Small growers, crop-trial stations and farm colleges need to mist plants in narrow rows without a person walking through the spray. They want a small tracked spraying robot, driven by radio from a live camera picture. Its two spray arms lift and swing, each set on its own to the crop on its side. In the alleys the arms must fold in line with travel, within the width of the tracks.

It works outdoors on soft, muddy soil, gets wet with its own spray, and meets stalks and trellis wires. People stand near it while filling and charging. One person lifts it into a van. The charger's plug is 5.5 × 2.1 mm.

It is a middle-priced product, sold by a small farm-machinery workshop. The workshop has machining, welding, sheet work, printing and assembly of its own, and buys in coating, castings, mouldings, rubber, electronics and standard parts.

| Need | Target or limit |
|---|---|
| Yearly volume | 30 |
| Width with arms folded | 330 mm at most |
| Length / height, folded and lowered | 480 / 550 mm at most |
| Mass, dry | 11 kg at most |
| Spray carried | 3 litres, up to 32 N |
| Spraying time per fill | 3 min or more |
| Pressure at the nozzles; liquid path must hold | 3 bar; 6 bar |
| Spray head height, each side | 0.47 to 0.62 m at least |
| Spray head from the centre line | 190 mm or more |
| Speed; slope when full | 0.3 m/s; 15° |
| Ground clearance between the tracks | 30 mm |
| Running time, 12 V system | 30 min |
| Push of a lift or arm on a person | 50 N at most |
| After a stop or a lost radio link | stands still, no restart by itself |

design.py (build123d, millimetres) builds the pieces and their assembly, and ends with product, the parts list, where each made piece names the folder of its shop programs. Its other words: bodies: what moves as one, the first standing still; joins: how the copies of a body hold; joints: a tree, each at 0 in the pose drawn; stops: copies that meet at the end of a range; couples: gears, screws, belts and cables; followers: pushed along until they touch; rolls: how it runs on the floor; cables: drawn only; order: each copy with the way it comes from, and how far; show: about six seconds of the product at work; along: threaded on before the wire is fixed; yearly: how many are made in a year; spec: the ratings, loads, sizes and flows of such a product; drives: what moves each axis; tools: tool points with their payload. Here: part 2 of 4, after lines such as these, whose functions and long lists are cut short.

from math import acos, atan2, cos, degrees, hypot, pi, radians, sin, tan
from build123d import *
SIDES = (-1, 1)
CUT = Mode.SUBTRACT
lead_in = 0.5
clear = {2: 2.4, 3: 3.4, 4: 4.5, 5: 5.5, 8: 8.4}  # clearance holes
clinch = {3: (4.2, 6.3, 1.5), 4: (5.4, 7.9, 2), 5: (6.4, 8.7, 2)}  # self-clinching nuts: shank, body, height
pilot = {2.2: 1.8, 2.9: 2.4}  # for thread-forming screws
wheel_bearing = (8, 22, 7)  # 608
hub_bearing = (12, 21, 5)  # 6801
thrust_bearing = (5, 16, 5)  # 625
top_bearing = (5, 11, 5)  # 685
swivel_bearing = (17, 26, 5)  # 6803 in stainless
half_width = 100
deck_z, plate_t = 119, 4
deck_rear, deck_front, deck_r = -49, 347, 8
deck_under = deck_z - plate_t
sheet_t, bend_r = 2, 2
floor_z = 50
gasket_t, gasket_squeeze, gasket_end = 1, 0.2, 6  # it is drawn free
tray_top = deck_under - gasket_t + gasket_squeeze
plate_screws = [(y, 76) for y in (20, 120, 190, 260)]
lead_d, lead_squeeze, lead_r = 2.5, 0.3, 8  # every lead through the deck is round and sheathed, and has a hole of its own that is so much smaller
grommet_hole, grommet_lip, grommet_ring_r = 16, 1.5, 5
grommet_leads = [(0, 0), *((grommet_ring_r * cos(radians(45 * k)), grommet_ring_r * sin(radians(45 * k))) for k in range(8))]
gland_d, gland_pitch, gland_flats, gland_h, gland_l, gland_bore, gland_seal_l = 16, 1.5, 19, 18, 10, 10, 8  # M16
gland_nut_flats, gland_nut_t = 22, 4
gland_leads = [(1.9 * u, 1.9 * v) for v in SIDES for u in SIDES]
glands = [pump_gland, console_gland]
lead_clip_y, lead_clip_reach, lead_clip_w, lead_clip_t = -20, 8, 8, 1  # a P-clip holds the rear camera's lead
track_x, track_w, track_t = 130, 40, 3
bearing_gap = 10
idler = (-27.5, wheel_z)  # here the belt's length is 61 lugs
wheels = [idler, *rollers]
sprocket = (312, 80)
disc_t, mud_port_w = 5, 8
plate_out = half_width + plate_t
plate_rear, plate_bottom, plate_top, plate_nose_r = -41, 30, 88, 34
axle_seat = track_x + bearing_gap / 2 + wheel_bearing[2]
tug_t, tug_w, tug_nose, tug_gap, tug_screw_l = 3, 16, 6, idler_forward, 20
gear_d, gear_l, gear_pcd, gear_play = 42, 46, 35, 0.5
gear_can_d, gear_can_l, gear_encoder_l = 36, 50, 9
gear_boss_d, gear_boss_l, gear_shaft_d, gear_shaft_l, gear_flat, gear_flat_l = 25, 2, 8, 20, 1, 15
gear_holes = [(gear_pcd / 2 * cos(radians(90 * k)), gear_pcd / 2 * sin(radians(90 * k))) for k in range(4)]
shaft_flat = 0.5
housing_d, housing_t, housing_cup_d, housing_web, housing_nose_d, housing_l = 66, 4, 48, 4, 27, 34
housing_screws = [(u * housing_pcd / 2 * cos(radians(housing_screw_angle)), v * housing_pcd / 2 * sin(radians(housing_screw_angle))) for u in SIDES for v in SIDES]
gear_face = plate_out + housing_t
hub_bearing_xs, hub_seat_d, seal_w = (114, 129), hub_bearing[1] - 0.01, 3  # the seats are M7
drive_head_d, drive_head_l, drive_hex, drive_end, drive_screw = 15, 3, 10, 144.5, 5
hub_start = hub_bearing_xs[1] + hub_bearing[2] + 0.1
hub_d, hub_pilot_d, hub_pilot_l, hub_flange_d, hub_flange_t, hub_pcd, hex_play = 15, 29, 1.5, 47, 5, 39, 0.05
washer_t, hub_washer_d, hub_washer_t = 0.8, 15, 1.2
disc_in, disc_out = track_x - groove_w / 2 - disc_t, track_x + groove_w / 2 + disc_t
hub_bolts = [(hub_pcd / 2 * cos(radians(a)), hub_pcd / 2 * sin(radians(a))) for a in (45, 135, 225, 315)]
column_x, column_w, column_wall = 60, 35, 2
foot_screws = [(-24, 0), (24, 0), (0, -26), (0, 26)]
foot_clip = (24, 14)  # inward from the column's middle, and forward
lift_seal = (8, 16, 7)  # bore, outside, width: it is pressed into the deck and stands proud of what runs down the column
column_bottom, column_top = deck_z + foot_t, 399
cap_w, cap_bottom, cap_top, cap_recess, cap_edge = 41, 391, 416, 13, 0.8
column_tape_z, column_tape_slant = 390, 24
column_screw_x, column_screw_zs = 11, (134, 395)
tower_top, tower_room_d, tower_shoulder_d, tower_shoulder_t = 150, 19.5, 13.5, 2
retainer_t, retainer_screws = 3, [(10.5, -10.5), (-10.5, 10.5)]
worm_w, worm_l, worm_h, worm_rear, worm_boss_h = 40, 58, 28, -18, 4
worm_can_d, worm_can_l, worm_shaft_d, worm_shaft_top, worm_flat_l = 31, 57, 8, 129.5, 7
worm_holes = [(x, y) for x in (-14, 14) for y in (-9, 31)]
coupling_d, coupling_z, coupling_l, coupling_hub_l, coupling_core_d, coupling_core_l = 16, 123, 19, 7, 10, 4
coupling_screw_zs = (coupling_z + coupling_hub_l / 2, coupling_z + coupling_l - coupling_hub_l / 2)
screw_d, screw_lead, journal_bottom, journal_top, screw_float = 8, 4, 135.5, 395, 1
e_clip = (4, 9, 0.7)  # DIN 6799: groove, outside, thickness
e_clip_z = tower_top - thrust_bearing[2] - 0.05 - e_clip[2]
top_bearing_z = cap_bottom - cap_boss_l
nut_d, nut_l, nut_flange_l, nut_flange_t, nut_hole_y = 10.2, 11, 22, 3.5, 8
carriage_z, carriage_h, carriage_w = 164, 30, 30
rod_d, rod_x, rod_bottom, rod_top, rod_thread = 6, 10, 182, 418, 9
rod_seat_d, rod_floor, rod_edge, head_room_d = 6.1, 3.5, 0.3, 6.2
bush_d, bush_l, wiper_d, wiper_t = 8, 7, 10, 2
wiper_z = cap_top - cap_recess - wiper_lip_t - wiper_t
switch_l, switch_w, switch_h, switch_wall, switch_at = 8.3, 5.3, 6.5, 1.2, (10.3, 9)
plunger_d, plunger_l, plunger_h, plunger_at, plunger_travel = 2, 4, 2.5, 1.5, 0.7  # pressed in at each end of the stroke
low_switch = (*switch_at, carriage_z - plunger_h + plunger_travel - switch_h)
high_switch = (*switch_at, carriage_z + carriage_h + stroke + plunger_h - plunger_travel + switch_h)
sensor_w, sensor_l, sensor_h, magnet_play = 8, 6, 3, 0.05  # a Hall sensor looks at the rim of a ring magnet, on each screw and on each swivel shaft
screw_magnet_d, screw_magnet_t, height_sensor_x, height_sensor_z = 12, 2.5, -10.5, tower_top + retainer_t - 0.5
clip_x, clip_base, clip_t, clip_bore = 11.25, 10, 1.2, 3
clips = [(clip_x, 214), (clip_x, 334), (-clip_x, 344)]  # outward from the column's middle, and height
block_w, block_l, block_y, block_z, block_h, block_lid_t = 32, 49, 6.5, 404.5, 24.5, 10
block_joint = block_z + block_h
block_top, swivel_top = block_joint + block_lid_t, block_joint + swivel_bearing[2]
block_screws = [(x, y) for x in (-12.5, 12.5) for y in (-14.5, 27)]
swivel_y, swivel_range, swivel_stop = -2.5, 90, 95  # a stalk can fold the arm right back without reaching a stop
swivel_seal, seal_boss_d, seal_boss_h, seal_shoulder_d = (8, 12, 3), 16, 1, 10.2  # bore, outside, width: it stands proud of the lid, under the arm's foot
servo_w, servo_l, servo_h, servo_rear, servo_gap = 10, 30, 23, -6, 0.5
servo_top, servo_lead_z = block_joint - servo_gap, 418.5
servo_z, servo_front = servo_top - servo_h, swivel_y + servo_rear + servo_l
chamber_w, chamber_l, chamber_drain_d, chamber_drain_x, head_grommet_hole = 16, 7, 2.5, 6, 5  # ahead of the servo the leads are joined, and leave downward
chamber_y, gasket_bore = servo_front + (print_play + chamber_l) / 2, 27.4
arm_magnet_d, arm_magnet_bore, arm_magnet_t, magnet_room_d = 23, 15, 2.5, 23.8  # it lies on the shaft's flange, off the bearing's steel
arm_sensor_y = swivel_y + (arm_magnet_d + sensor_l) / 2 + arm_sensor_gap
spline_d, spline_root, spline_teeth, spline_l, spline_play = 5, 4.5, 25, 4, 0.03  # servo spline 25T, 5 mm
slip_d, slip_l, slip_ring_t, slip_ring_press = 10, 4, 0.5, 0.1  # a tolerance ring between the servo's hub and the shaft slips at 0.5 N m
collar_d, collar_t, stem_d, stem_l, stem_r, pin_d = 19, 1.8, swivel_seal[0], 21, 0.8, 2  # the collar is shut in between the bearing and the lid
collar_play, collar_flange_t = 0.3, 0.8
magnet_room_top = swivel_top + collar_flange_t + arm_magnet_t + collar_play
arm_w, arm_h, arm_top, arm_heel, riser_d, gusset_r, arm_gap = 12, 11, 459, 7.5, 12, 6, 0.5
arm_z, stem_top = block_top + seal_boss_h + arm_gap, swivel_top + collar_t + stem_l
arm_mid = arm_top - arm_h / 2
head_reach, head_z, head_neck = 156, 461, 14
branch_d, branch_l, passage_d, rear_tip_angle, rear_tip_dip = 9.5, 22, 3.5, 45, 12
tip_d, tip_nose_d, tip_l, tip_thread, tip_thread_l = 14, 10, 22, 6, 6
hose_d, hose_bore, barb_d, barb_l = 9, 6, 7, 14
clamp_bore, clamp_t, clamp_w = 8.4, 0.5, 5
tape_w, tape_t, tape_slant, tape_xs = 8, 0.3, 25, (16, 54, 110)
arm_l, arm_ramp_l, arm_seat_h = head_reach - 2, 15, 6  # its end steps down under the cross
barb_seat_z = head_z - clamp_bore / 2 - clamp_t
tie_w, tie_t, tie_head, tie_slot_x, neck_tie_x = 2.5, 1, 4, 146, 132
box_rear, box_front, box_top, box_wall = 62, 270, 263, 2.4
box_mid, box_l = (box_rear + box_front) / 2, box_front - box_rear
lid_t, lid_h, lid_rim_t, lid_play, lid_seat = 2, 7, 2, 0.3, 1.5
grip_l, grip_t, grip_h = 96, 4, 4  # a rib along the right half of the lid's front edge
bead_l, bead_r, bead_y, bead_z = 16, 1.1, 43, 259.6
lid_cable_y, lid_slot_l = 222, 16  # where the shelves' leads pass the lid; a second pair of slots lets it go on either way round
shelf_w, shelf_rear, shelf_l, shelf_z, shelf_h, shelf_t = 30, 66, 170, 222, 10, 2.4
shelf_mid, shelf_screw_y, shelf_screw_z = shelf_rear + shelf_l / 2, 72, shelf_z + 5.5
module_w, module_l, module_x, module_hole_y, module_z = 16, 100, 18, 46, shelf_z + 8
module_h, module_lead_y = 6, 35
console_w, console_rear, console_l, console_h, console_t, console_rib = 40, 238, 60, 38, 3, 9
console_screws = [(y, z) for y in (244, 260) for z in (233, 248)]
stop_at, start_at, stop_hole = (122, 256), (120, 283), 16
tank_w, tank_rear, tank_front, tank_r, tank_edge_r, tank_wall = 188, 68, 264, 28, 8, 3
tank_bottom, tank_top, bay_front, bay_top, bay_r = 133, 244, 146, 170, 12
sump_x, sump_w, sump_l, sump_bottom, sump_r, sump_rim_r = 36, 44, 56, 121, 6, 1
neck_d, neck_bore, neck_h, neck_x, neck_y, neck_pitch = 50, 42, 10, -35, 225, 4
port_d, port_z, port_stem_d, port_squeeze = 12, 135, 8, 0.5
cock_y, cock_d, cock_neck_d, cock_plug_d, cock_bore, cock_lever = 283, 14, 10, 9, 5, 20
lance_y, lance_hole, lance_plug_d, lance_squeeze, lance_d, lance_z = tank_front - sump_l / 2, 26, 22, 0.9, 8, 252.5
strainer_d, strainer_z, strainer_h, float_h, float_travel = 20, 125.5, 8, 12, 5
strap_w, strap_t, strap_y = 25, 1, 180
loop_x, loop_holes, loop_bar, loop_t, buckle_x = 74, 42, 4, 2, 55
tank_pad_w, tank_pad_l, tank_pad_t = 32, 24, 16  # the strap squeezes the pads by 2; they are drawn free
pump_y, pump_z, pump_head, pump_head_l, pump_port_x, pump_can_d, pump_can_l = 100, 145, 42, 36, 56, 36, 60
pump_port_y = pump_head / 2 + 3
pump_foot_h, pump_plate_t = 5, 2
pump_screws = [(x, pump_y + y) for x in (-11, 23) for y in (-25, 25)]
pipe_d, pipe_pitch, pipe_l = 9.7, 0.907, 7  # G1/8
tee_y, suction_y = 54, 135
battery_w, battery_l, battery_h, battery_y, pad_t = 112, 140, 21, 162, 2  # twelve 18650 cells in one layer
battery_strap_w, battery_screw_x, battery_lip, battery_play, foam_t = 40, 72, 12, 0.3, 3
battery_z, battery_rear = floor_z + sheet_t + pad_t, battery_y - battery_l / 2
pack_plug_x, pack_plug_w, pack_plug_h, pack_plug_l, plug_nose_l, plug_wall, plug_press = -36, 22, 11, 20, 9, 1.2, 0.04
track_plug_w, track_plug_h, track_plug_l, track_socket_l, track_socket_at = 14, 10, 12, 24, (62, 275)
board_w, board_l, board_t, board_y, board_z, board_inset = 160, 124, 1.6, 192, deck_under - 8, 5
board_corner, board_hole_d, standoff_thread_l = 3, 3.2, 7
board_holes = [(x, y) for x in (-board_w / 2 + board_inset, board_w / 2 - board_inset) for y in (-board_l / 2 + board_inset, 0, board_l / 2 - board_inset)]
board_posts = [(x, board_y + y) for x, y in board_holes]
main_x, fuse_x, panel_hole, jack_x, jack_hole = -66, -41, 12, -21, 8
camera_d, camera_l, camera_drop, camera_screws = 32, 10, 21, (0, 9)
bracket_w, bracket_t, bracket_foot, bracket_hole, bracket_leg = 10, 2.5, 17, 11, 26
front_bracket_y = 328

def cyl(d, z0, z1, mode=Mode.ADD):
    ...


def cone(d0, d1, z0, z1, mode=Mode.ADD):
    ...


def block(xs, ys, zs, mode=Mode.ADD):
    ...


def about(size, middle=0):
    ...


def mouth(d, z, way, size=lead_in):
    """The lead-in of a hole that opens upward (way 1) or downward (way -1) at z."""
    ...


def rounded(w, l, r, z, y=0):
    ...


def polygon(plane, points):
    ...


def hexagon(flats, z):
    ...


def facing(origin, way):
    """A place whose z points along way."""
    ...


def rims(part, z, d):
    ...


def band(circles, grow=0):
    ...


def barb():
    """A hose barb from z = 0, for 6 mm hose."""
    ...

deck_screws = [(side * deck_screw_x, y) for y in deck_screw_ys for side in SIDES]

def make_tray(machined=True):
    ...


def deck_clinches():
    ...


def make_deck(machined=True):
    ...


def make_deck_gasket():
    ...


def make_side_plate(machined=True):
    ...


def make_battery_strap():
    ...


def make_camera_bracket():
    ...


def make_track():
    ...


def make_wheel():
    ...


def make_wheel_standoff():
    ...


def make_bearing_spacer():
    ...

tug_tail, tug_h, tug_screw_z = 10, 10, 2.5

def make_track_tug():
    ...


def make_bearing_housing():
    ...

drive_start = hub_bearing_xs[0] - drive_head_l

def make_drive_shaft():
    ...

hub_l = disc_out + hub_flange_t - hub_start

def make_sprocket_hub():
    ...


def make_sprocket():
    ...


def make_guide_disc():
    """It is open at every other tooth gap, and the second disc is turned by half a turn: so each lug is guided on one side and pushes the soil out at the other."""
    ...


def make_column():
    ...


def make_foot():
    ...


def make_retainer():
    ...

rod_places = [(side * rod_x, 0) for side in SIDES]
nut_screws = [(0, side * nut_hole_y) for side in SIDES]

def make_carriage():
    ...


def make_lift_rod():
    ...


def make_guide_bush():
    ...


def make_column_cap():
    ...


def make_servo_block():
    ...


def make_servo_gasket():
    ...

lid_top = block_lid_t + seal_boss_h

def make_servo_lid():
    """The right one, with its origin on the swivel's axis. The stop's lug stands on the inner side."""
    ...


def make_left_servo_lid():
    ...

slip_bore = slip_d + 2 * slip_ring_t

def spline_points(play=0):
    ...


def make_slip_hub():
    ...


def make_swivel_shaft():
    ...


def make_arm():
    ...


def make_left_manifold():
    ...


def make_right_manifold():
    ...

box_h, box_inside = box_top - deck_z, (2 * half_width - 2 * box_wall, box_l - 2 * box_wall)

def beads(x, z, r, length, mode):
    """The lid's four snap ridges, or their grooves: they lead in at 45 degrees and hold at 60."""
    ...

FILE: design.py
def make_lid():
    w, l = (size - 2 * lid_play for size in box_inside)
    with BuildPart() as lid:
        with Locations((0, 0, lid_rim_t)):
            block(about(2 * half_width), about(box_l), (-lid_rim_t - lid_seat - lid_play - 1, 0))
        chamfer(lid.edges().group_by(Axis.Z)[0], box_wall + lid_play + 1)
        block(about(w), about(l), (lid_rim_t - lid_h, 0))
        chamfer(lid.edges().group_by(Axis.Z)[0], lead_in)
        extrude(rounded(w - 2 * lid_t, l - 2 * lid_t, 1, lid_rim_t - lid_h + lid_t), lid_h, mode=CUT)
        beads(w / 2, bead_z - box_top, bead_r, bead_l, Mode.ADD)
        block((0, grip_l), (box_l / 2 - grip_t, box_l / 2), (lid_rim_t, lid_rim_t + grip_h))
        chamfer(lid.edges().group_by(Axis.Z)[-1], 1)
        for side in SIDES:
            for way in SIDES:
                block((side * (half_width - lid_slot_l), side * half_width), about(5, way * (lid_cable_y - box_mid)), (-lid_h, lid_rim_t), CUT)  # for the shelves' leads
    return lid.part


def make_shelf():
    with BuildPart() as shelf:
        block((0, shelf_w), about(shelf_l), (0, shelf_h))
        fillet(shelf.edges().filter_by(Axis.Z).group_by(Axis.X)[-1], 3)
        block((shelf_t, shelf_w - shelf_t), about(shelf_l - 2 * shelf_t), (shelf_t, shelf_h), CUT)
        for way in SIDES:
            block((0, 10), about(9, way * shelf_screw_y), (0, shelf_h))
            with Locations(facing((0, way * shelf_screw_y, shelf_screw_z - shelf_z), (1, 0, 0))):
                cyl(pilot[2.9], 0, 8.5, CUT)
            with Locations((module_x, way * module_hole_y)):
                cyl(6, 0, module_z - shelf_z)
                cyl(pilot[2.2], 1.6, module_z - shelf_z, CUT)
            with Locations((shelf_w - 8, way * (shelf_l / 2 - 8))):
                cyl(4, 0, shelf_t, CUT)  # drain
    return shelf.part


def make_console():
    """Open below, so that it drains. Its origin is at the box's wall, under its rear end."""
    with BuildPart() as console:
        block((0, console_w), (0, console_l), (0, console_h))
        fillet(console.edges().filter_by(Axis.Z).group_by(Axis.X)[-1], 4)
        chamfer(console.edges().group_by(Axis.Z)[-1], lead_in)
        block((console_t, console_w - console_t), (console_t, console_l - console_t), (0, console_h - console_t), CUT)
        for y in sorted({y for y, _ in console_screws}):
            block((0, console_rib + 1), about(console_rib, y - console_rear), (0, console_h - console_t))
        with Locations([facing((0, y - console_rear, z - box_top + console_h), (1, 0, 0)) for y, z in console_screws]):
            cyl(pilot[2.9], 0, 8.5, CUT)
        for (x, y), d in ((stop_at, stop_hole), (start_at, panel_hole)):
            with Locations((x - half_width, y - console_rear)):
                cyl(d + 0.3, 0, console_h, CUT)
    return console.part


tank_mid, tank_h = (tank_rear + tank_front) / 2, tank_top - tank_bottom


def tank_body(inset):
    """The tank's outside (inset 0) or its room (inset by the wall), with its origin under its middle."""
    step_y, step_z = bay_front - tank_mid + inset, bay_top - tank_bottom + inset
    with BuildPart() as sump:
        block(about(sump_w - 2 * inset, sump_x), about(sump_l - 2 * inset, lance_y - tank_mid), (sump_bottom - tank_bottom + inset, 3 * tank_edge_r))
        fillet(sump.edges(), sump_r - inset)
    with BuildPart() as body:
        extrude(rounded(tank_w - 2 * inset, tank_front - tank_rear - 2 * inset, tank_r - inset, inset), tank_h - 2 * inset)
        with BuildSketch(Plane.YZ):
            with Locations((step_y - tank_w, step_z - tank_w)):
                RectangleRounded(tank_w, tank_w, bay_r + inset, align=(Align.MIN, Align.MIN))
        extrude(amount=tank_w, both=True, mode=CUT)
        under = [f for f in body.faces() if f.normal_at().Z < -0.5 or abs(f.center().Y - step_y) < 1e-4]
        creases = [e for f in [*under, body.faces().sort_by(Axis.Z)[-1]] for e in f.edges()
                   if not (abs((e % 0).X) > 0.99 and e.length > tank_w - 2 * inset - 1 and e.center().Z > inset + 1)]
        fillet(list(set(creases)), tank_edge_r - inset)
        add(sump)
        rim = [e for e in body.edges(Select.NEW) if abs(e.bounding_box().min.Z - inset) < 1e-4]
        fillet(rim, sump_rim_r + inset)
    return body.part


tank_port = (sump_x, tank_front - tank_mid, port_z - tank_bottom)
tank_holes = [(neck_x, neck_y - tank_mid, neck_bore), (sump_x, lance_y - tank_mid, lance_hole)]


def make_tank():
    with BuildPart() as tank:
        add(tank_body(0))
        add(tank_body(tank_wall), mode=CUT)
        for x, y, d in tank_holes:
            with Locations((x, y)):
                cyl(d, tank_h - tank_wall - 1, tank_h, CUT)
        with Locations(facing(tank_port, (0, -1, 0))):
            cyl(port_d, -1, tank_wall + 1, CUT)
    return tank.part


def make_controller():
    with BuildPart() as board:
        extrude(rounded(board_w, board_l, board_corner, 0), board_t)
        with Locations(board_holes):
            cyl(board_hole_d, 0, board_t, CUT)
    return board.part


def make_battery_pad():
    with BuildPart() as pad:
        extrude(rounded(battery_w - 12, battery_l - 40, 3, 0), foam_t)
    return pad.part


def make_tank_pad():
    with BuildPart() as pad:
        extrude(rounded(tank_pad_w, tank_pad_l, 3, 0), tank_pad_t)
    return pad.part


# ---------------------------------------------------------------- bought units


def make_track_motor():
    with BuildPart() as motor:
        cyl(gear_d, -gear_l, 0)
        cyl(gear_can_d, -gear_l - gear_can_l, -gear_l)
        cyl(gear_can_d - 2, -gear_l - gear_can_l - gear_encoder_l, -gear_l - gear_can_l)
        cyl(gear_boss_d - 0.04, 0, gear_boss_l)
        cyl(gear_shaft_d, -10, gear_boss_l, CUT)
        with Locations(gear_holes):
            cyl(4, -8, 0, CUT)
    return motor.part


def make_track_motor_shaft():
    with BuildPart() as shaft:
        cyl(gear_shaft_d - 0.02, -10, gear_shaft_l)
        chamfer(shaft.edges().sort_by(Axis.Z)[-1], 0.3)
        block(about(gear_shaft_d), (gear_shaft_d / 2 - gear_flat, gear_shaft_d), (gear_shaft_l - gear_flat_l, gear_shaft_l), CUT)
    return shaft.part


def make_lift_motor():
    with BuildPart() as motor:
        extrude(rounded(worm_w, worm_l, 4, -worm_boss_h - worm_h, worm_rear + worm_l / 2), worm_h)
        with Locations(facing((0, worm_rear + worm_l, -worm_boss_h - worm_h / 2), (0, 1, 0))):
            cyl(worm_can_d, 0, worm_can_l)
        cyl(13, -worm_boss_h, -1)
        cyl(worm_shaft_d, -20, 0, CUT)
        with Locations(worm_holes):
            cyl(8, -worm_boss_h, 0)
            cyl(4, -8, 0, CUT)
    return motor.part


def make_lift_motor_shaft():
    top = worm_shaft_top - deck_under
    with BuildPart() as shaft:
        cyl(worm_shaft_d - 0.02, -20, top)
        chamfer(shaft.edges().sort_by(Axis.Z)[-1], 0.3)
        block(about(worm_shaft_d), (-worm_shaft_d, shaft_flat - worm_shaft_d / 2), (top - worm_flat_l, top), CUT)
    return shaft.part


def make_coupling_hub():
    """The motor's half of the slip coupling. The Oldham disc and the magnetic clutch are drawn as its core"""
    with BuildPart() as hub:
        cyl(coupling_d, 0, coupling_hub_l)
        chamfer(rims(hub, 0, coupling_d), lead_in)
        cyl(coupling_core_d, coupling_hub_l, coupling_hub_l + coupling_core_l)
        cyl(worm_shaft_d, 0, coupling_hub_l, CUT)
        mouth(worm_shaft_d, 0, -1, rod_edge)
        with Locations(facing((0, 0, coupling_screw_zs[0] - coupling_z), (0, -1, 0))):
            cyl(3, 0, coupling_d / 2, CUT)
    return hub.part


def make_coupling():
    """The screw's half of the slip coupling."""
    with BuildPart() as coupling:
        cyl(coupling_d, coupling_hub_l, coupling_l)
        chamfer(coupling.edges().filter_by(GeomType.CIRCLE), lead_in)
        cyl(coupling_core_d, coupling_hub_l, coupling_hub_l + coupling_core_l, CUT)
        cyl(thrust_bearing[0], coupling_l - coupling_hub_l, coupling_l, CUT)
        mouth(thrust_bearing[0], coupling_l, 1, rod_edge)
        with Locations(facing((0, 0, coupling_screw_zs[1] - coupling_z), (0, -1, 0))):
            cyl(3, 0, coupling_d / 2, CUT)
    return coupling.part


def ring_magnet(bore, outside, thickness):
    with BuildPart() as magnet:
        cyl(outside, 0, thickness)
        cyl(bore + magnet_play, 0, thickness, CUT)
    return magnet.part


def make_screw_magnet():
    return ring_magnet(screw_d, screw_magnet_d, screw_magnet_t)


def make_arm_magnet():
    return ring_magnet(arm_magnet_bore, arm_magnet_d, arm_magnet_t)


def make_hall_sensor():
    with BuildPart() as sensor:
        extrude(rounded(sensor_w, sensor_l, 0.5, 0), sensor_h)
    return sensor.part


def make_lead_screw():
    journal = thrust_bearing[0]
    with BuildPart() as screw:
        cyl(journal, journal_bottom - tower_top, journal_top - tower_top)
        chamfer(screw.edges().filter_by(GeomType.CIRCLE), 0.3)
        cyl(screw_d, 0, top_bearing_z - screw_float - tower_top)  # the upper journal slides in its bearing, so only the lower one takes thrust
        block(about(journal), (-journal, shaft_flat - journal / 2), (journal_bottom - tower_top, coupling_z + coupling_l - tower_top), CUT)
        groove = (e_clip_z - tower_top - 0.025, e_clip_z + e_clip[2] - tower_top + 0.025)
        cyl(journal, *groove, CUT)
        cyl(e_clip[0], *groove)
    return screw.part


def make_lead_nut():
    with BuildPart() as nut:
        cyl(nut_flange_l, -nut_flange_t, 0)
        block(about(nut_d), about(nut_flange_l + 1), (-nut_flange_t, 0), Mode.INTERSECT)
        cyl(nut_d - 0.1, 0, nut_l)
        cyl(screw_d + 0.1, -nut_flange_t, nut_l, CUT)
        with Locations(nut_screws):
            cyl(clear[3], -nut_flange_t, 0, CUT)
    return nut.part


def make_limit_switch():
    with BuildPart() as switch:
        block(about(switch_l), about(switch_w), (0, switch_h))
        with Locations((plunger_at, 0)):
            cyl(plunger_d + 0.1, switch_h - plunger_l, switch_h, CUT)
    return switch.part


def make_switch_plunger():
    with BuildPart() as plunger:
        with Locations((plunger_at, 0, switch_h + plunger_h)):
            cyl(plunger_d, -plunger_l, 0)
    return plunger.part


def make_servo():
    with BuildPart() as servo:
        block(about(servo_w), (servo_rear, servo_rear + servo_l), (0, servo_h))
        cyl(spline_d, servo_h - 5, servo_h, CUT)
    return servo.part


def make_servo_spline():
    with BuildPart() as spline:
        cyl(spline_d, -5, 0)
        extrude(polygon(Plane.XY, spline_points()), spline_l)
    return spline.part


def make_slip_ring():
    """Its waves are drawn as a plain wall, standing into the hub that they press on"""
    with BuildPart() as ring:
        cyl(slip_bore, 0, slip_l)
        cyl(slip_d - 2 * slip_ring_press, 0, slip_l, CUT)
    return ring.part


def make_nozzle_tip():
    with BuildPart() as tip:
        revolve(polygon(Plane.XZ, [(0, 0), (tip_d / 2, 0), (tip_d / 2, 8), (tip_nose_d / 2 + 0.5, tip_l), (0, tip_l)]), Axis.Z)
        fillet(rims(tip, tip_l, tip_nose_d + 1), 2.5)
        with PolarLocations(tip_d / 2 + 0.2, 10):
            cyl(1.4, 0, 14, CUT)  # grip
        cyl(tip_thread, -tip_thread_l, 0)
        cyl(passage_d, -tip_thread_l, tip_l - 2, CUT)
        cyl(0.5, 0, tip_l, CUT)
        cone(0.5, 3, tip_l - 1, tip_l, CUT)
    return tip.part


def cable_tie(turns, head):
    """A tie round circles (x, y, r), with its head at a point outside it."""
    with BuildPart() as tie:
        with BuildSketch(Plane.XY.offset(-tie_w / 2)):
            add(band(turns, tie_t))
            with Locations(head):
                Rectangle(tie_head, tie_head)
            add(band(turns), mode=CUT)
        extrude(amount=tie_w)
    return tie.part


def make_branch_tie():
    x, y, r = tie_slot_x - head_reach + 0.2, arm_w / 2, 0.2
    ends = [(arm_l - head_reach, side * y, 0.05) for side in SIDES]
    return cable_tie([(0, 0, branch_d / 2), ends[1], (x, y, r), (x, -y, r), ends[0]], (branch_d / 2 + tie_head / 2, 0))


def make_neck_tie():
    y, low, high = arm_w / 2, arm_top - arm_h - head_z, barb_seat_z - head_z
    return cable_tie([(y - 1, low + 1, 1), (y, high, 0.05), (0, 0, hose_d / 2), (-y, high, 0.05), (1 - y, low + 1, 1)], (0, low - tie_head / 2))


def make_tape():
    r = 1
    turns = [(arm_w / 2 - r, r - arm_h, r), (arm_w / 2 - r, -r, r), (0, hose_d / 2, hose_d / 2), (r - arm_w / 2, -r, r), (r - arm_w / 2, r - arm_h, r)]
    with BuildPart() as tape:
        with BuildSketch(Plane.YZ):
            add(band(turns, tape_t))
            add(band(turns), mode=CUT)
        extrude(amount=20, both=True)
        with Locations(Rot(0, -tape_slant, 0)):
            block(about(tape_w), about(40), about(50), Mode.INTERSECT)
    return tape.part


def make_column_tape():
    """One turn round the right column and its cap; it holds the upper switch's lead down."""
    step = cap_bottom - column_tape_z
    with BuildPart() as tape:
        for grow, mode in ((tape_t, Mode.ADD), (0, CUT)):
            extrude(rounded(cap_w + 2 * grow, cap_w + 2 * grow, 1.5 + grow, step - grow), 25, mode=mode)
            block(about(column_w + 2 * grow), about(column_w + 2 * grow), (-25, step), mode)
        with Locations(Rot(0, column_tape_slant, 0)):
            block(about(80), about(60), about(tape_w), Mode.INTERSECT)
    return tape.part


def make_hose_end():
    with BuildPart() as end:
        cyl(hose_d, 0, barb_l)
        cyl(hose_bore, 0, barb_l, CUT)
    return end.part


def make_hose_clamp():
    with BuildPart() as clamp:
        cyl(clamp_bore + 2 * clamp_t, 0, clamp_w)
        block(about(4), (0, clamp_bore / 2 + 2.5), (0, clamp_w))
        block(about(4 - 2 * clamp_t), (0, clamp_bore / 2 + 2.5 - clamp_t), (0, clamp_w), CUT)
        cyl(clamp_bore, 0, clamp_w, CUT)
    return clamp.part


def make_cable_clip():
    with BuildPart() as clip:
        block(about(clip_base), (0, clip_t), about(clip_base))
        with Locations((0, clip_bore)):
            cyl(clip_bore + 2 * clip_t, *about(clip_base / 2))
            cyl(clip_bore, *about(clip_base), CUT)
            block(about(1), (0, clip_bore), about(clip_base), CUT)
    return clip.part


def make_lead_clip():
    """A P-clip: its origin is under the screw, and its loop lies behind it."""
    with BuildPart() as clip:
        cyl(lead_clip_w, 0, lead_clip_t)
        block(about(lead_clip_w), (-lead_clip_reach, 0), (0, lead_clip_t))
        with Locations(facing((0, -lead_clip_reach, lead_clip_t + lead_d / 2), (1, 0, 0))):
            cyl(lead_d + 2 * lead_clip_t, *about(lead_clip_w))
            cyl(lead_d, *about(lead_clip_w), CUT)
        cyl(clear[4], 0, lead_clip_t, CUT)
    return clip.part


def make_pump():
    head_xs, under = about(pump_head_l, pump_port_x), deck_z + pump_foot_h - pump_z
    with BuildPart() as pump:
        block(head_xs, about(pump_head), about(pump_head))
        fillet(pump.edges().filter_by(Axis.X), 7)
        with Locations(facing((head_xs[0], 0, 0), (-1, 0, 0))):
            cyl(pump_can_d, 0, pump_can_l)
        with Locations(facing((head_xs[1], 0, 0), (1, 0, 0))):
            cyl(22, 0, 8)  # pressure switch
        block((pump_screws[0][0] - 7, pump_screws[-1][0] + 7), about(64), (under, under + pump_plate_t))
        block((pump_screws[0][0], head_xs[0]), about(16), (under, 0))
        with Locations([(x, y - pump_y) for x, y in pump_screws]):
            cyl(clear[4], under, under + pump_plate_t, CUT)
        with Locations([facing((pump_port_x, 0, 0), (0, way, 0)) for way in SIDES]):
            cyl(16, 0, pump_port_y)
            cyl(pipe_d, pump_port_y - pipe_l - 2, pump_port_y, CUT)
        with Locations(facing((pump_port_x, 0, 0), (0, 1, 0))):
            cyl(4, -pump_port_y, pump_port_y, CUT)
    return pump.part


def make_pump_foot():
    with BuildPart() as foot:
        cyl(12, 0, pump_foot_h)
        cyl(4.2, 0, pump_foot_h, CUT)
    return foot.part


def make_tee():
    stem = pump_y - pump_port_y - tee_y
    with BuildPart() as tee:
        with Locations(facing((0, 0, 0), (0, 1, 0))):
            cyl(12, -6, stem)
            cyl(pipe_d, stem, stem + pipe_l)
        with Locations([facing((side * 6, 0, 0), (side, 0, 0)) for side in SIDES]):
            cyl(10, -6, 0)
            barb()
        with Locations(facing((0, 0, 0), (0, 1, 0))):
            cyl(5, -2.5, stem + pipe_l, CUT)
        with Locations(facing((0, 0, 0), (1, 0, 0))):
            cyl(4, *about(2 * barb_l + 12), CUT)
    return tee.part


def make_pump_elbow():
    stem = suction_y - pump_y - pump_port_y
    with BuildPart() as elbow:
        with Locations(facing((0, 0, 0), (0, -1, 0))):
            cyl(12, -6, stem)
            cyl(pipe_d, stem, stem + pipe_l)
        with Locations(facing((-6, 0, 0), (-1, 0, 0))):
            cyl(10, -6, 0)
            barb()
            cyl(4, -6, barb_l, CUT)
        with Locations(facing((0, 0, 0), (0, -1, 0))):
            cyl(5, -2.5, stem + pipe_l, CUT)
    return elbow.part


def make_strainer():
    """The suction lance with its foot strainer, whose mesh is drawn as slits"""
    foot_top, flange = strainer_z + strainer_h, tank_top + grommet_lip
    with BuildPart() as lance:
        cyl(strainer_d, strainer_z, foot_top)
        cyl(lance_d, foot_top, tank_top)
        cyl(lance_d + 3, foot_top + float_h + float_travel, foot_top + float_h + float_travel + 2)
        cyl(lance_plug_d, tank_top - tank_wall - 2, flange)
        chamfer(rims(lance, tank_top - tank_wall - 2, lance_plug_d), 1)
        cyl(lance_hole + 2, flange, flange + 2)
        cyl(10, flange, lance_z + hose_d / 2)
        with Locations(facing((0, -6, lance_z), (0, -1, 0))):
            cyl(8, -6, 0)
            barb()
            cyl(4, -6, barb_l, CUT)
        cyl(5, strainer_z + 1.5, lance_z + 2.5, CUT)
        cyl(strainer_d - 3, strainer_z + 1.5, foot_top - 1.5, CUT)
        with PolarLocations(strainer_d / 2, 8):
            block(about(5), about(3), (strainer_z + 1.5, foot_top - 1.5), CUT)
    return lance.part


def make_level_float():
    with BuildPart() as ring:
        cyl(strainer_d, 0, float_h)
        fillet(ring.edges().filter_by(GeomType.CIRCLE), 2)
        cyl(lance_d + 0.6, 0, float_h, CUT)
    return ring.part


def make_drain_cock():
    """Its origin is on the plug's axis."""
    wall = tank_front - cock_y
    with BuildPart() as cock:
        cyl(cock_d, *about(cock_d))
        with Locations(facing((0, 0, 0), (0, 1, 0))):
            cyl(port_stem_d, wall - tank_wall - 3, wall + grommet_lip)
            cyl(port_d + 2, wall + grommet_lip, wall + grommet_lip + 2)
            cyl(cock_neck_d, wall + grommet_lip, cock_d / 2 + 2)
        with Locations(facing((0, cock_d / 2 + 2, 0), (0, 1, 0))):
            barb()
            cyl(4, -cock_d / 2, barb_l, CUT)
            cyl(cock_bore, wall - tank_wall - cock_d, 0, CUT)
        cyl(cock_plug_d, 2 - cock_d / 2, cock_d / 2, CUT)
    return cock.part


def make_drain_lever():
    with BuildPart() as lever:
        cyl(cock_plug_d, 2 - cock_d / 2, cock_d / 2 + 6)
        block((0, cock_lever), about(4), (cock_d / 2 + 1, cock_d / 2 + 6))
        with Locations(facing((0, 0, 0), (1, 0, 0))):
            cyl(cock_bore, *about(cock_d), CUT)
    return lever.part


def make_filler_neck():
    with BuildPart() as neck:
        cyl(neck_d, 0, neck_h)
        cyl(neck_d + 6, 0, 1)
        cyl(neck_bore, -tank_wall, 0)
        cyl(neck_bore - 4, 0, neck_h, CUT)
        cyl(neck_bore - 8, -tank_wall, 0, CUT)
    return neck.part


def make_filler_sieve():
    """Its mesh is drawn as a plain wall"""
    with BuildPart() as sieve:
        cyl(neck_bore - 4.5, 0, neck_h - 0.5)
        cyl(neck_bore - 9, -25, 0)
        cyl(neck_bore - 11, -24, neck_h, CUT)
    return sieve.part


def make_tank_cap():
    with BuildPart() as cap:
        cyl(neck_d + 6, 1.5 - neck_h, 3)
        chamfer(cap.edges().sort_by(Axis.Z)[-1], 1)
        with PolarLocations(neck_d / 2 + 3.5, 24):
            cyl(3, -neck_h, 3, CUT)
        cyl(neck_d, -neck_h, 0, CUT)
        cyl(1.5, 0, 3, CUT)
    return cap.part


def make_tank_strap():
    x, r, bar_z = tank_w / 2 - tank_edge_r, tank_edge_r, deck_z + loop_t
    bar = (bar_z + loop_t / 2, hypot(loop_bar, loop_t) / 2)
    corners = [(loop_x, *bar), (x, tank_bottom + r, r), (x, tank_top - r, r), (-x, tank_top - r, r), (-x, tank_bottom + r, r), (-loop_x, *bar)]
    with BuildPart() as strap:
        with BuildSketch(Plane.XZ):
            add(band(corners, strap_t))
            add(band(corners), mode=CUT)
        extrude(amount=strap_w / 2, both=True)
        block(about(2 * loop_x + loop_bar), about(strap_w), (deck_z - 1, tank_bottom), CUT)
        for side in SIDES:  # each end is sewn round a loop's bar
            block(about(loop_bar + 2 * strap_t, side * loop_x), about(strap_w), (bar_z - strap_t, bar_z + loop_t + strap_t))
            block(about(loop_bar, side * loop_x), about(strap_w), (bar_z, bar_z + loop_t), CUT)
        block(about(34, buckle_x), about(strap_w + 6), (tank_top + strap_t, tank_top + 8))  # cam buckle
    return strap.part


def make_strap_loop():
    with BuildPart() as loop:
        block(about(loop_bar), about(strap_w + 6), (0, 2 * loop_t))
        with Locations([(0, way * loop_holes / 2) for way in SIDES]):
            cyl(10, 0, loop_t)
            cyl(clear[4], 0, loop_t, CUT)
        block(about(loop_bar), about(loop_holes - 8), (0, loop_t))
        block(about(loop_bar), about(strap_w + 2), (0, loop_t), CUT)
    return loop.part


def make_battery():
    with BuildPart() as battery:
        block(about(battery_w), about(battery_l), (0, battery_h))
        fillet(battery.edges().filter_by(Axis.Y), 6)
        plug_nose(Plane((pack_plug_x, -battery_l / 2, battery_h / 2), (-1, 0, 0), (0, 1, 0)), pack_plug_w, pack_plug_h, CUT)  # its contacts lie sunk in this socket
    return battery.part


def plug_nose(plane, w, h, mode):
    """What enters a socket, which grips it; one corner is cut off as the key."""
    wall, key = plug_wall + plug_press / 2 * (mode == CUT), 2
    x, y = w / 2 - wall, h / 2 - wall
    extrude(polygon(plane, [(-x, -y), (x, -y), (x, y - key), (x - key, y), (-x, y)]), plug_nose_l, mode=mode)


def plug_body(w, h, length):
    """It points along z."""
    with BuildPart() as plug:
        extrude(rounded(w, h, 1, -length), length)
        plug_nose(Plane.XY, w, h, Mode.ADD)
    return plug.part


def make_pack_plug():
    return plug_body(pack_plug_w, pack_plug_h, pack_plug_l)


def make_track_plug():
    return plug_body(track_plug_w, track_plug_h, track_plug_l)


def make_track_socket():
    with BuildPart() as socket:
        extrude(rounded(track_plug_w, track_plug_h, 1, 0), track_socket_l)
        block(about(track_plug_w), (-track_plug_h / 2 - pad_t, 1 - track_plug_h / 2), (0, track_socket_l))  # its self-adhesive foot
        plug_nose(Plane.XY, track_plug_w, track_plug_h, CUT)
    return socket.part


def shelf_module(potted_l):
    """Board and antenna are cast in resin, and the lead is moulded in."""
    with BuildPart() as module:
        extrude(rounded(module_w, module_l, 1, 0), board_t)
        extrude(rounded(module_w, potted_l, 2, 0, module_lead_y + 6 - potted_l / 2), module_h)
        fillet(module.edges().group_by(Axis.Z)[-1], 1)
        with Locations((0, module_lead_y)):
            cone(7, 4, module_h, module_h + 3)
        with Locations([(0, way * module_hole_y) for way in SIDES]):
            cyl(clear[2], 0, board_t, CUT)
    return module.part


def make_radio():
    return shelf_module(76)


def make_video_transmitter():
    return shelf_module(82)


def make_camera():
    with BuildPart() as camera:
        cyl(camera_d, 0, camera_l)
        fillet(camera.edges().sort_by(Axis.Z)[-1], 1.5)
        cyl(camera_d - 6, camera_l - 1.5, camera_l, CUT)
        cyl(8, camera_l - 1.5, camera_l)
        cone(3, 6, camera_l - 1, camera_l, CUT)
        with Locations([(0, y) for y in camera_screws]):
            cyl(3, 0, 5, CUT)
    return camera.part

def make_stop_button():
    with BuildPart() as button:
        cyl(30, 12, 22)
        fillet(button.edges().sort_by(Axis.Z)[-1], 6)
        cyl(20, 0, 6)
        cyl(12, 6, 12)
        cyl(stop_hole, -12, 0)
        cyl(stop_hole - 2, -24, -12)
    return button.part


def make_start_button():
    with BuildPart() as button:
        cyl(panel_hole + 3, 0, 1.5)
        cyl(panel_hole - 2, 1.5, 3.5)
        fillet(button.edges().sort_by(Axis.Z)[-1], 1)
        cyl(panel_hole, -10, 0)
        cyl(panel_hole - 2, -18, -10)
    return button.part


def make_main_switch():
    with BuildPart() as switch:
        block(about(16), about(28), (-22, -plate_t))
        cyl(panel_hole, -plate_t, 7)
        with Locations(Location((0, 0, 5), (7, 0, 0))):
            cone(3.5, 5.5, 0, 18)
    return switch.part


def make_dust_cap():
    with BuildPart() as cap:
        cyl(13, 0, 3.5)
        fillet(cap.edges().sort_by(Axis.Z)[-1], 1)
        cyl(9.6, 0, 2, CUT)
    return cap.part


def make_fuse_holder():
    with BuildPart() as holder:
        cyl(15, 0, 3)
        cyl(12, 3, 11)
        cyl(panel_hole, -12, 0)
        cyl(panel_hole - 2, -26, -12)
    return holder.part


def make_charge_socket():
    with BuildPart() as jack:
        cyl(10, 0, 2)
        cyl(jack_hole, -8, 0)
        cyl(6.5, -13, -8)
        cyl(5.6, -7, 2, CUT)
        cyl(2.1, -7, 1)
    return jack.part


def grommet(hole, bore, wall, bores=((0, 0),)):
    with BuildPart() as ring:
        cyl(hole, 0, wall)
        cyl(hole + 1.6, -grommet_lip, 0)
        cyl(hole + 3, wall, wall + grommet_lip)
        fillet(rims(ring, -grommet_lip, hole + 1.6) + rims(ring, wall + grommet_lip, hole + 3), 1)
        with Locations(list(bores)):
            cyl(bore, -grommet_lip, wall + grommet_lip, CUT)
    return ring.part


def make_deck_grommet():
    """Its body is 0.6 larger than the deck's hole, and is drawn as it sits"""
    return grommet(grommet_hole, lead_d - lead_squeeze, plate_t, grommet_leads)


def make_head_grommet():
    return grommet(head_grommet_hole, lead_d - lead_squeeze, servo_z - block_z)


def make_deck_gland():
    """Body, O-ring, insert and cap nut are drawn as one"""
    with BuildPart() as gland:
        cyl(gland_d, -gland_l, 0)
        chamfer(gland.edges().sort_by(Axis.Z)[0], lead_in)
        cyl(gland_flats - 1, 0, gland_h)
        fillet(gland.edges().sort_by(Axis.Z)[-1], 3)
        extrude(hexagon(gland_flats, 0), 3.5)
        extrude(hexagon(gland_flats, 5.5), 8)
        cyl(gland_bore, -gland_l, gland_h - gland_seal_l, CUT)
        with Locations(gland_leads):
            cyl(lead_d - lead_squeeze, 0, gland_h, CUT)
    return gland.part


def make_tank_grommet():
    return grommet(port_d, port_stem_d - port_squeeze, tank_wall)


def make_lance_grommet():
    return grommet(lance_hole, lance_plug_d - lance_squeeze, tank_wall)


def lip_seal(bore, outside, width):
    with BuildPart() as seal:
        revolve(polygon(Plane.XZ, [(bore / 2 + 1, 0), (outside / 2, 0), (outside / 2, width), (bore / 2, width), (bore / 2, width - 0.6), (bore / 2 + 1, width / 2)]), Axis.Z)
    return seal.part


def make_shaft_seal():
    return lip_seal(hub_d, hub_bearing[1], seal_w)


def make_lift_seal():
    return lip_seal(*lift_seal)


def make_swivel_seal():
    return lip_seal(*swivel_seal)


def make_rod_wiper():
    return lip_seal(rod_d, wiper_d, wiper_t)


# ---------------------------------------------------------------- standard parts


def inner_ring(bore, outside, width):
    with BuildPart() as ring:
        cyl(bore + 0.32 * (outside - bore), 0, width)
        cyl(bore, 0, width, CUT)
    return ring.part


def outer_ring(bore, outside, width):
    with BuildPart() as ring:
        cyl(outside, 0, width)
        cyl(bore + 0.32 * (outside - bore) + 0.1, 0, width, CUT)
        for zs in ((0, 0.3), (width - 0.3, width)):
            cyl(outside - 0.32 * (outside - bore), *zs, CUT)
    return ring.part


def cap_screw(d, length):
    """ISO 4762"""
    head, key = {3: (5.5, 2.5), 8: (13, 6)}[d]
    with BuildPart() as screw:
        cyl(head, 0, d)
        chamfer(screw.edges().sort_by(Axis.Z)[-1], d / 10)
        cyl(d, -length, 0)
        extrude(hexagon(key, 0.45 * d), d, mode=CUT)
    return screw.part


def button_screw(d, length):
    """ISO 7380"""
    head, high, key = 1.9 * d, 0.55 * d, {3: 2, 4: 2.5, 5: 3}[d]
    with BuildPart() as screw:
        with BuildSketch(Plane.XZ):
            with BuildLine():
                Polyline((0.4 * d, high), (0, high), (0, -length), (d / 2, -length), (d / 2, 0), (head / 2, 0), (head / 2, 0.15 * high))
                RadiusArc((head / 2, 0.15 * high), (0.4 * d, high), -d)
            make_face()
        revolve(axis=Axis.Z)
        extrude(hexagon(key, 0.4 * high), d, mode=CUT)
    return screw.part


def countersunk_screw(d, length):
    """ISO 10642"""
    with BuildPart() as screw:
        cone(d, 2.24 * d, -0.62 * d, 0)
        cyl(d, -length, 0)
        extrude(hexagon(2.5, -0.44 * d), d, mode=CUT)
    return screw.part


def set_screw(d, length):
    """ISO 4026"""
    with BuildPart() as screw:
        cyl(d, -length, 0)
        chamfer(screw.edges().sort_by(Axis.Z)[0], 0.12 * d)
        extrude(hexagon(d / 2, -d / 2), d, mode=CUT)
    return screw.part


def tapping_screw(d, length):
    head, high = 1.9 * d, 0.83 * d
    with BuildPart() as screw:
        cyl(head, 0, high)
        fillet(screw.edges().sort_by(Axis.Z)[-1], 0.4 * high)
        cyl(d, 0.8 * d - length, 0)
        cone(0.2 * d, d, -length, 0.8 * d - length)
        for sizes in ((d, 0.25 * d), (0.25 * d, d)):
            block(*map(about, sizes), (high / 2, high), CUT)
    return screw.part


def nut(d, flats, high, collar=0):
    with BuildPart() as body:
        extrude(hexagon(flats, 0), high)
        if collar:
            cone(0.94 * flats, 0.8 * flats, high, high + collar)
        cyl(d, 0, high + collar, CUT)
    return body.part


def make_sprocket_washer():
    with BuildPart() as washer:
        cyl(9, 0, washer_t)
        cyl(4.3, 0, washer_t, CUT)
    return washer.part


def make_hub_washer():
    """ISO 7093"""
    with BuildPart() as washer:
        cyl(hub_washer_d, 0, hub_washer_t)
        cyl(drive_screw + 0.3, 0, hub_washer_t, CUT)
    return washer.part


def make_screw_clip():
    """DIN 6799"""
    groove, outside, thickness = e_clip
    with BuildPart() as clip:
        cyl(outside, 0, thickness)
        cyl(groove, 0, thickness, CUT)
        block(about(0.8 * groove), (0, outside), (0, thickness), CUT)
    return clip.part


def make_arm_pin():
    """Slotted spring pin ISO 8752, drawn as it sits"""
    with BuildPart() as pin:
        cyl(pin_d, 0, arm_w)
        chamfer(pin.edges().filter_by(GeomType.CIRCLE), 0.2)
        cyl(pin_d - 0.8, 0, arm_w, CUT)
        block(about(0.2), (0, pin_d), (0, arm_w), CUT)
    return pin.part


def clinch_nut(d):
    shank, body, high = clinch[d]
    with BuildPart() as insert:
        cyl(body, 0, high)
        cyl(shank, -0.9, 0)
        cyl(d, -0.9, high, CUT)
    return insert.part


def make_board_standoff():
    with BuildPart() as post:
        cyl(clinch[3][0], 0, deck_z - board_z)
        cyl(3, 0, standoff_thread_l, CUT)
    return post.part


# ---------------------------------------------------------------- places

UP, DOWN, FORE, AFT = (0, 0, 1), (0, 0, -1), (0, 1, 0), (0, -1, 0)


def outward(side, x, yz):
    """On one side, at x from the middle: z points outward and y up."""
    return Location(Plane((side * x, *yz), (0, side, 0), (side, 0, 0)))


def lengthwise(x, side=1, yz=(0, 0)):
    """x points forward and z along the side's x."""
    return Location(Plane((x, *yz), (0, 1, 0), (side, 0, 0)))


def on_wheels(x):
    return [outward(side, x, yz) for side in SIDES for yz in wheels]


def on_drives(x, offsets=((0, 0),)):
    return [outward(side, x, sprocket) * Pos(*at) for side in SIDES for at in offsets]


def on_columns(z, offsets=((0, 0),)):
    return [Pos(side * column_x + x, y, z) for side in SIDES for x, y in offsets]


def on_arms(x, z):
    return [Location((side * (column_x + x), swivel_y, z), (0, 0, 90 - 90 * side)) for side in SIDES]


def on_shelves(x, z, ys=(0,)):
    return [Location((side * (half_width + x), shelf_mid + y, z), (0, 0, 90 - 90 * side)) for side in SIDES for y in ys]


FLIP = Rot(180, 0, 0)
pack_socket = Location(Plane((pack_plug_x, battery_rear, battery_z + battery_h / 2), (-1, 0, 0), FORE))
track_plug_z = battery_z + track_plug_h / 2
track_sockets = [Location(Plane((side * track_socket_at[0], track_socket_at[1], track_plug_z), (0, -side, 0), (-side, 0, 0))) for side in SIDES]
bracket_places = [Location((0, deck_rear, deck_z), (0, 0, 180)), Location((0, front_bracket_y, deck_z + bracket_t), (0, 180, 0))]
camera_mount = Location(Plane((0, 2 * bracket_t, -camera_drop), (-1, 0, 0), FORE))
bearing_xs = (track_x - bearing_gap / 2 - wheel_bearing[2], track_x + bearing_gap / 2)
head_places = [Vector(side * (column_x + head_reach), swivel_y, head_z) for side in SIDES]
barbs = [  # each one's root, and the way it points
    *(((side * (column_x + head_reach - head_neck), swivel_y, head_z), (-side, 0, 0)) for side in SIDES), *(((pump_port_x + side * 6, tee_y, pump_z), (side, 0, 0)) for side in SIDES),
    ((pump_port_x - 6, suction_y, pump_z), (-1, 0, 0)), ((sump_x, lance_y - 6, lance_z), AFT), ((sump_x, cock_y + cock_d / 2 + 2, port_z), FORE),
]
barb_places = [Location(Plane(at, Vector(UP).cross(Vector(way)) if way[0] else UP, way)) for at, way in barbs]

if __name__ == "__main__":
    side_plate, track, wheel, wheel_standoff, bearing_spacer, track_tug = make_side_plate(), make_track(), make_wheel(), make_wheel_standoff(), make_bearing_spacer(), make_track_tug()
    track_motor, track_motor_shaft, bearing_housing, shaft_seal = make_track_motor(), make_track_motor_shaft(), make_bearing_housing(), make_shaft_seal()
    drive_shaft, hub_washer, sprocket_hub, sprocket_disc, guide_disc = make_drive_shaft(), make_hub_washer(), make_sprocket_hub(), make_sprocket(), make_guide_disc()
    coupling_hub, screw_magnet, arm_magnet, hall_sensor = make_coupling_hub(), make_screw_magnet(), make_arm_magnet(), make_hall_sensor()
    track_socket, track_plug, deck_gland, gland_nut = make_track_socket(), make_track_plug(), make_deck_gland(), nut(gland_d, gland_nut_flats, gland_nut_t)
    servo_gasket, swivel_lip_seal, head_grommet = make_servo_gasket(), make_swivel_seal(), make_head_grommet()
    lift_motor, lift_motor_shaft, coupling, foot, retainer, column = make_lift_motor(), make_lift_motor_shaft(), make_coupling(), make_foot(), make_retainer(), make_column()
    lead_screw, lead_nut, carriage, lift_rod = make_lead_screw(), make_lead_nut(), make_carriage(), make_lift_rod()
    limit_switch, switch_plunger, deck_seal, screw_clip = make_limit_switch(), make_switch_plunger(), make_lift_seal(), make_screw_clip()
    slip_hub, slip_ring, arm_pin, branch_tie, neck_tie = make_slip_hub(), make_slip_ring(), make_arm_pin(), make_branch_tie(), make_neck_tie()
    column_cap, guide_bush, rod_wiper = make_column_cap(), make_guide_bush(), make_rod_wiper()
    servo_block, servo, servo_spline, swivel_shaft, arm = make_servo_block(), make_servo(), make_servo_spline(), make_swivel_shaft(), make_arm()
    nozzle_tip, tape, shelf, camera, camera_bracket = make_nozzle_tip(), make_tape(), make_shelf(), make_camera(), make_camera_bracket()
    battery_pad, tank_pad, pump_foot, board_standoff = make_battery_pad(), make_tank_pad(), make_pump_foot(), make_board_standoff()
    hose_end, hose_clamp, cable_clip, strap_loop, sprocket_washer = make_hose_end(), make_hose_clamp(), make_cable_clip(), make_strap_loop(), make_sprocket_washer()
    rings = {sizes: (inner_ring(*sizes), outer_ring(*sizes)) for sizes in (wheel_bearing, hub_bearing, thrust_bearing, top_bearing, swivel_bearing)}
    clinch_m4, clinch_m5, nut_m8, panel_nut = clinch_nut(4), clinch_nut(5), nut(8, 13, 6.8, 2.4), nut(panel_hole, 15, 2.5)
    cap_m3x10, cap_m8x55 = cap_screw(3, 10), cap_screw(8, 55)
    button_m3x6, button_m4x25, button_m5x10 = button_screw(3, 6), button_screw(4, 25), button_screw(5, 10)
    button_m4x8, button_m4x10, button_m4x12, button_m4x14 = button_screw(4, 8), button_screw(4, 10), button_screw(4, 12), button_screw(4, 14)
    sunk_m4x10, set_m3x4, set_m3x5, set_m4x20 = countersunk_screw(4, 10), set_screw(3, 4), set_screw(3, 5), set_screw(4, tug_screw_l)
    tapping_short, tapping_long, tapping_small = tapping_screw(2.9, 9.5), tapping_screw(2.9, 19), tapping_screw(2.2, 6.5)
    floor_top = floor_z + sheet_t

    assembly = Compound(children=[
        Pos(0, 0, floor_z) * make_tray(),  # Tray-1
        *[facing((x, y, tray_top - sheet_t), DOWN) * clinch_m4 for x, y in deck_screws],  # Flange nut
        *[facing((side * battery_screw_x, battery_y, floor_z), DOWN) * clinch_m4 for side in SIDES],  # Floor nut
        *[outward(side, half_width - sheet_t, yz) * FLIP * clinch_m5 for side in SIDES for yz in plate_screws],  # Wall nut
        *[at * FLIP * clinch_m4 for at in on_drives(half_width - sheet_t, housing_screws)],  # Housing nut
        *[lengthwise(x) * side_plate for x in (-plate_out, half_width)],  # Side plate
        *[outward(side, plate_out, yz) * button_m5x10 for side in SIDES for yz in plate_screws],  # Plate screw
        *[at * wheel for at in on_wheels(track_x)],  # Wheel
        *[outward(side, x, yz) * rings[wheel_bearing][0] for side in SIDES for yz in wheels for x in bearing_xs],  # Wheel bearing inner
        *[outward(side, x, yz) * rings[wheel_bearing][1] for side in SIDES for yz in wheels for x in bearing_xs],  # Wheel bearing outer
        *[at * bearing_spacer for at in on_wheels(track_x - bearing_gap / 2)],  # Bearing spacer
        *[at * wheel_standoff for at in on_wheels(plate_out)],  # Wheel standoff
        *[at * cap_m8x55 for at in on_wheels(axle_seat)],  # Axle bolt
        *[outward(side, half_width - {idler: tug_t}.get(yz, 0), yz) * FLIP * nut_m8 for side in SIDES for yz in wheels],  # Axle nut
        *[lengthwise(side * half_width, side, idler) * track_tug for side in SIDES],  # Track tug
        *[facing((side * (half_width + tug_screw_z), plate_rear - tug_screw_l, idler[1]), AFT) * set_m4x20 for side in SIDES],  # Tension screw
        *[at * track_motor for at in on_drives(gear_face)],  # Track motor
        *[at * track_motor_shaft for at in on_drives(gear_face)],  # Track motor shaft
        *[at * bearing_housing for at in on_drives(plate_out)],  # Bearing housing
        *[at * button_m4x10 for at in on_drives(gear_face + housing_web, gear_holes)],  # Gearbox screw
        *[at * button_m4x14 for at in on_drives(plate_out + housing_t, housing_screws)],  # Housing screw
        *[outward(side, x, sprocket) * rings[hub_bearing][0] for side in SIDES for x in hub_bearing_xs],  # Hub bearing inner
        *[outward(side, x, sprocket) * rings[hub_bearing][1] for side in SIDES for x in hub_bearing_xs],  # Hub bearing outer
        *[at * shaft_seal for at in on_drives(plate_out + housing_l - seal_w)],  # Shaft seal
        *[at * drive_shaft for at in on_drives(drive_start)],  # Drive shaft
        *[at * sprocket_hub for at in on_drives(hub_start)],  # Sprocket hub
        *[at * hub_washer for at in on_drives(hub_start + hub_l)],  # Hub washer
        *[at * button_m5x10 for at in on_drives(hub_start + hub_l + hub_washer_t)],  # Hub screw
        *[at * sprocket_disc for at in on_drives(disc_in + disc_t)],  # Sprocket
        *[outward(side, x, sprocket) * Rot(0, 0, turn) * guide_disc for side in SIDES for x, turn in ((disc_in, 0), (disc_out - disc_t, 180))],  # Guide disc
        *[at * FLIP * button_m4x25 for at in on_drives(disc_in - washer_t, hub_bolts)],  # Sprocket bolt
        *[at * FLIP * sprocket_washer for at in on_drives(disc_in, hub_bolts)],  # Sprocket washer
        *[lengthwise(side * track_x) * track for side in SIDES],  # Track
        *[Pos(0, battery_y, z) * battery_pad for z in (floor_top, floor_top + 2 * pad_t + battery_h - foam_t)],  # Battery pad
        Pos(0, battery_y, battery_z) * make_battery(),  # Battery-1
        pack_socket * make_pack_plug(),  # Pack plug-1
        Pos(0, battery_y, floor_top) * make_battery_strap(),  # Battery strap-1
        *[Pos(side * battery_screw_x, battery_y, floor_top + sheet_t) * button_m4x8 for side in SIDES],  # Strap screw
        *[at * track_socket for at in track_sockets],  # Track socket
        *[at * track_plug for at in track_sockets],  # Track plug
        *[Pos(x, y, board_z) * board_standoff for x, y in board_posts],  # Board standoff
        Location((0, board_y, board_z), (0, 180, 0)) * make_controller(),  # Controller-1
        *[facing((x, y, board_z - board_t), DOWN) * button_m3x6 for x, y in board_posts],  # Board screw
        Pos(0, 0, deck_under - gasket_t) * make_deck_gasket(),  # Deck gasket-1
        Pos(0, 0, deck_under) * make_deck(),  # Deck-1
        *[facing((x, y, deck_under), DOWN) * clinch_m4 for x, y in deck_clinches()],  # Deck nut
        *[Pos(x, y, deck_z) * button_m4x10 for x, y in deck_screws],  # Deck screw
        Pos(0, 0, deck_under) * make_deck_grommet(),  # Deck grommet-1
        *[Pos(x, y, deck_z) * deck_gland for x, y in glands],  # Deck gland
        *[Pos(x, y, deck_under - gland_nut_t) * Rot(0, 0, 30) * gland_nut for x, y in glands],  # Gland nut
        Pos(0, lead_clip_y, deck_z) * make_lead_clip(),  # Lead clip-1
        Pos(0, lead_clip_y, deck_z + lead_clip_t) * button_m4x8,  # Clip screw-1
        *[at * lift_motor for at in on_columns(deck_under)],  # Lift motor
        *[at * lift_motor_shaft for at in on_columns(deck_under)],  # Lift motor shaft
        *[at * sunk_m4x10 for at in on_columns(deck_z - 0.02, worm_holes)],  # Lift motor screw
        *[at * deck_seal for at in on_columns(deck_under)],  # Lift seal
        *[at * coupling_hub for at in on_columns(coupling_z)],  # Coupling hub
        *[at * coupling for at in on_columns(coupling_z)],  # Coupling
        *[at * facing((0, shaft_flat - worm_shaft_d / 2 - 4, 0), AFT) * set_m3x4 for at in on_columns(coupling_screw_zs[0])],  # Lower set screw
        *[at * facing((0, shaft_flat - thrust_bearing[0] / 2 - 5, 0), AFT) * set_m3x5 for at in on_columns(coupling_screw_zs[1])],  # Upper set screw
        *[at * foot for at in on_columns(deck_z)],  # Foot
        *[at * button_m4x12 for at in on_columns(column_bottom, foot_screws)],  # Foot screw
        *[Location((side * (column_x - foot_clip[0]), foot_clip[1], column_bottom), (90, 0, 0)) * cable_clip for side in SIDES],  # Foot clip
        *[at * rings[thrust_bearing][0] for at in on_columns(tower_top - thrust_bearing[2])],  # Thrust bearing inner
        *[at * rings[thrust_bearing][1] for at in on_columns(tower_top - thrust_bearing[2])],  # Thrust bearing outer
        *[at * retainer for at in on_columns(tower_top)],  # Retainer
        *[at * tapping_short for at in on_columns(tower_top + retainer_t, retainer_screws)],  # Retainer screw
        *[at * Rot(0, 0, 90) * hall_sensor for at in on_columns(height_sensor_z, [(height_sensor_x, 0)])],  # Height sensor
        *[at * screw_magnet for at in on_columns(height_sensor_z)],  # Screw magnet
        *[at * Rot(0, 0, 90) * limit_switch for at in on_columns(low_switch[2], [low_switch[:2]])],  # Limit switch
        *[at * Rot(0, 0, 90) * FLIP * limit_switch for at in on_columns(high_switch[2], [high_switch[:2]])],  # Limit switch
        *[at * Rot(0, 0, 90) * switch_plunger for at in on_columns(low_switch[2] - plunger_travel, [low_switch[:2]])],  # Switch plunger
        *[at * Rot(0, 0, 90) * FLIP * switch_plunger for at in on_columns(high_switch[2], [high_switch[:2]])],  # Switch plunger
        *[at * lead_screw for at in on_columns(tower_top)],  # Lead screw
        *[at * screw_clip for at in on_columns(e_clip_z)],  # Screw clip
        *[at * lead_nut for at in on_columns(carriage_z)],  # Lead nut
        *[at * FLIP * tapping_short for at in on_columns(carriage_z - nut_flange_t, nut_screws)],  # Nut screw
        *[at * carriage for at in on_columns(carriage_z)],  # Carriage
        *[at * lift_rod for at in on_columns(rod_bottom, rod_places)],  # Lift rod
        *[at * FLIP * cap_m3x10 for at in on_columns(rod_bottom - rod_floor, rod_places)],  # Rod screw
        *[at * cap_m3x10 for at in on_columns(rod_top + rod_floor, rod_places)],  # Block screw
        *[at * column for at in on_columns(column_bottom)],  # Column
        *[at * facing((x * column_screw_x, column_w / 2, 0), FORE) * tapping_short for at in on_columns(column_screw_zs[0]) for x in SIDES],  # Column screw
        *[Pos(side * (column_x + x), column_w / 2, z) * cable_clip for side in SIDES for x, z in clips],  # Cable clip
        *[at * column_cap for at in on_columns(cap_bottom)],  # Column cap
        *[at * facing((x * column_screw_x, column_w / 2, 0), FORE) * tapping_short for at in on_columns(column_screw_zs[1]) for x in SIDES],  # Cap screw
        *[at * rings[top_bearing][0] for at in on_columns(top_bearing_z)],  # Top bearing inner
        *[at * rings[top_bearing][1] for at in on_columns(top_bearing_z)],  # Top bearing outer
        *[at * guide_bush for at in on_columns(wiper_z - bush_l, rod_places)],  # Guide bush
        *[at * rod_wiper for at in on_columns(wiper_z, rod_places)],  # Rod wiper
        *[at * servo_block for at in on_columns(block_z)],  # Servo block
        *[at * servo for at in on_columns(servo_z, [(0, swivel_y)])],  # Servo
        *[at * servo_spline for at in on_arms(0, servo_top)],  # Servo spline
        *[at * FLIP * head_grommet for at in on_columns(servo_z, [(0, chamber_y)])],  # Head grommet
        *[at * servo_gasket for at in on_columns(block_joint - gasket_t + gasket_squeeze)],  # Servo gasket
        Pos(-column_x, swivel_y, block_joint) * make_left_servo_lid(),  # Left servo lid-1
        Pos(column_x, swivel_y, block_joint) * make_servo_lid(),  # Servo lid-1
        *[at * swivel_lip_seal for at in on_arms(0, block_joint + lid_top - swivel_seal[2])],  # Swivel seal
        *[at * hall_sensor for at in on_columns(magnet_room_top - sensor_h, [(0, arm_sensor_y)])],  # Arm sensor
        *[at * arm_magnet for at in on_arms(0, swivel_top + collar_flange_t)],  # Arm magnet
        *[at * tapping_long for at in on_columns(block_top, block_screws)],  # Servo lid screw
        *[at * rings[swivel_bearing][0] for at in on_arms(0, block_joint)],  # Swivel bearing inner
        *[at * rings[swivel_bearing][1] for at in on_arms(0, block_joint)],  # Swivel bearing outer
        *[at * slip_hub for at in on_arms(0, block_joint)],  # Slip hub
        *[at * slip_ring for at in on_arms(0, block_joint)],  # Slip ring
        *[at * swivel_shaft for at in on_arms(0, swivel_top)],  # Swivel shaft
        *[at * arm for at in on_arms(0, arm_z)],  # Arm
        *[facing((side * column_x, swivel_y - arm_w / 2, arm_mid), FORE) * arm_pin for side in SIDES],  # Arm pin
        Pos(head_places[0]) * make_left_manifold(),  # Left manifold-1
        Pos(head_places[1]) * make_right_manifold(),  # Right manifold-1
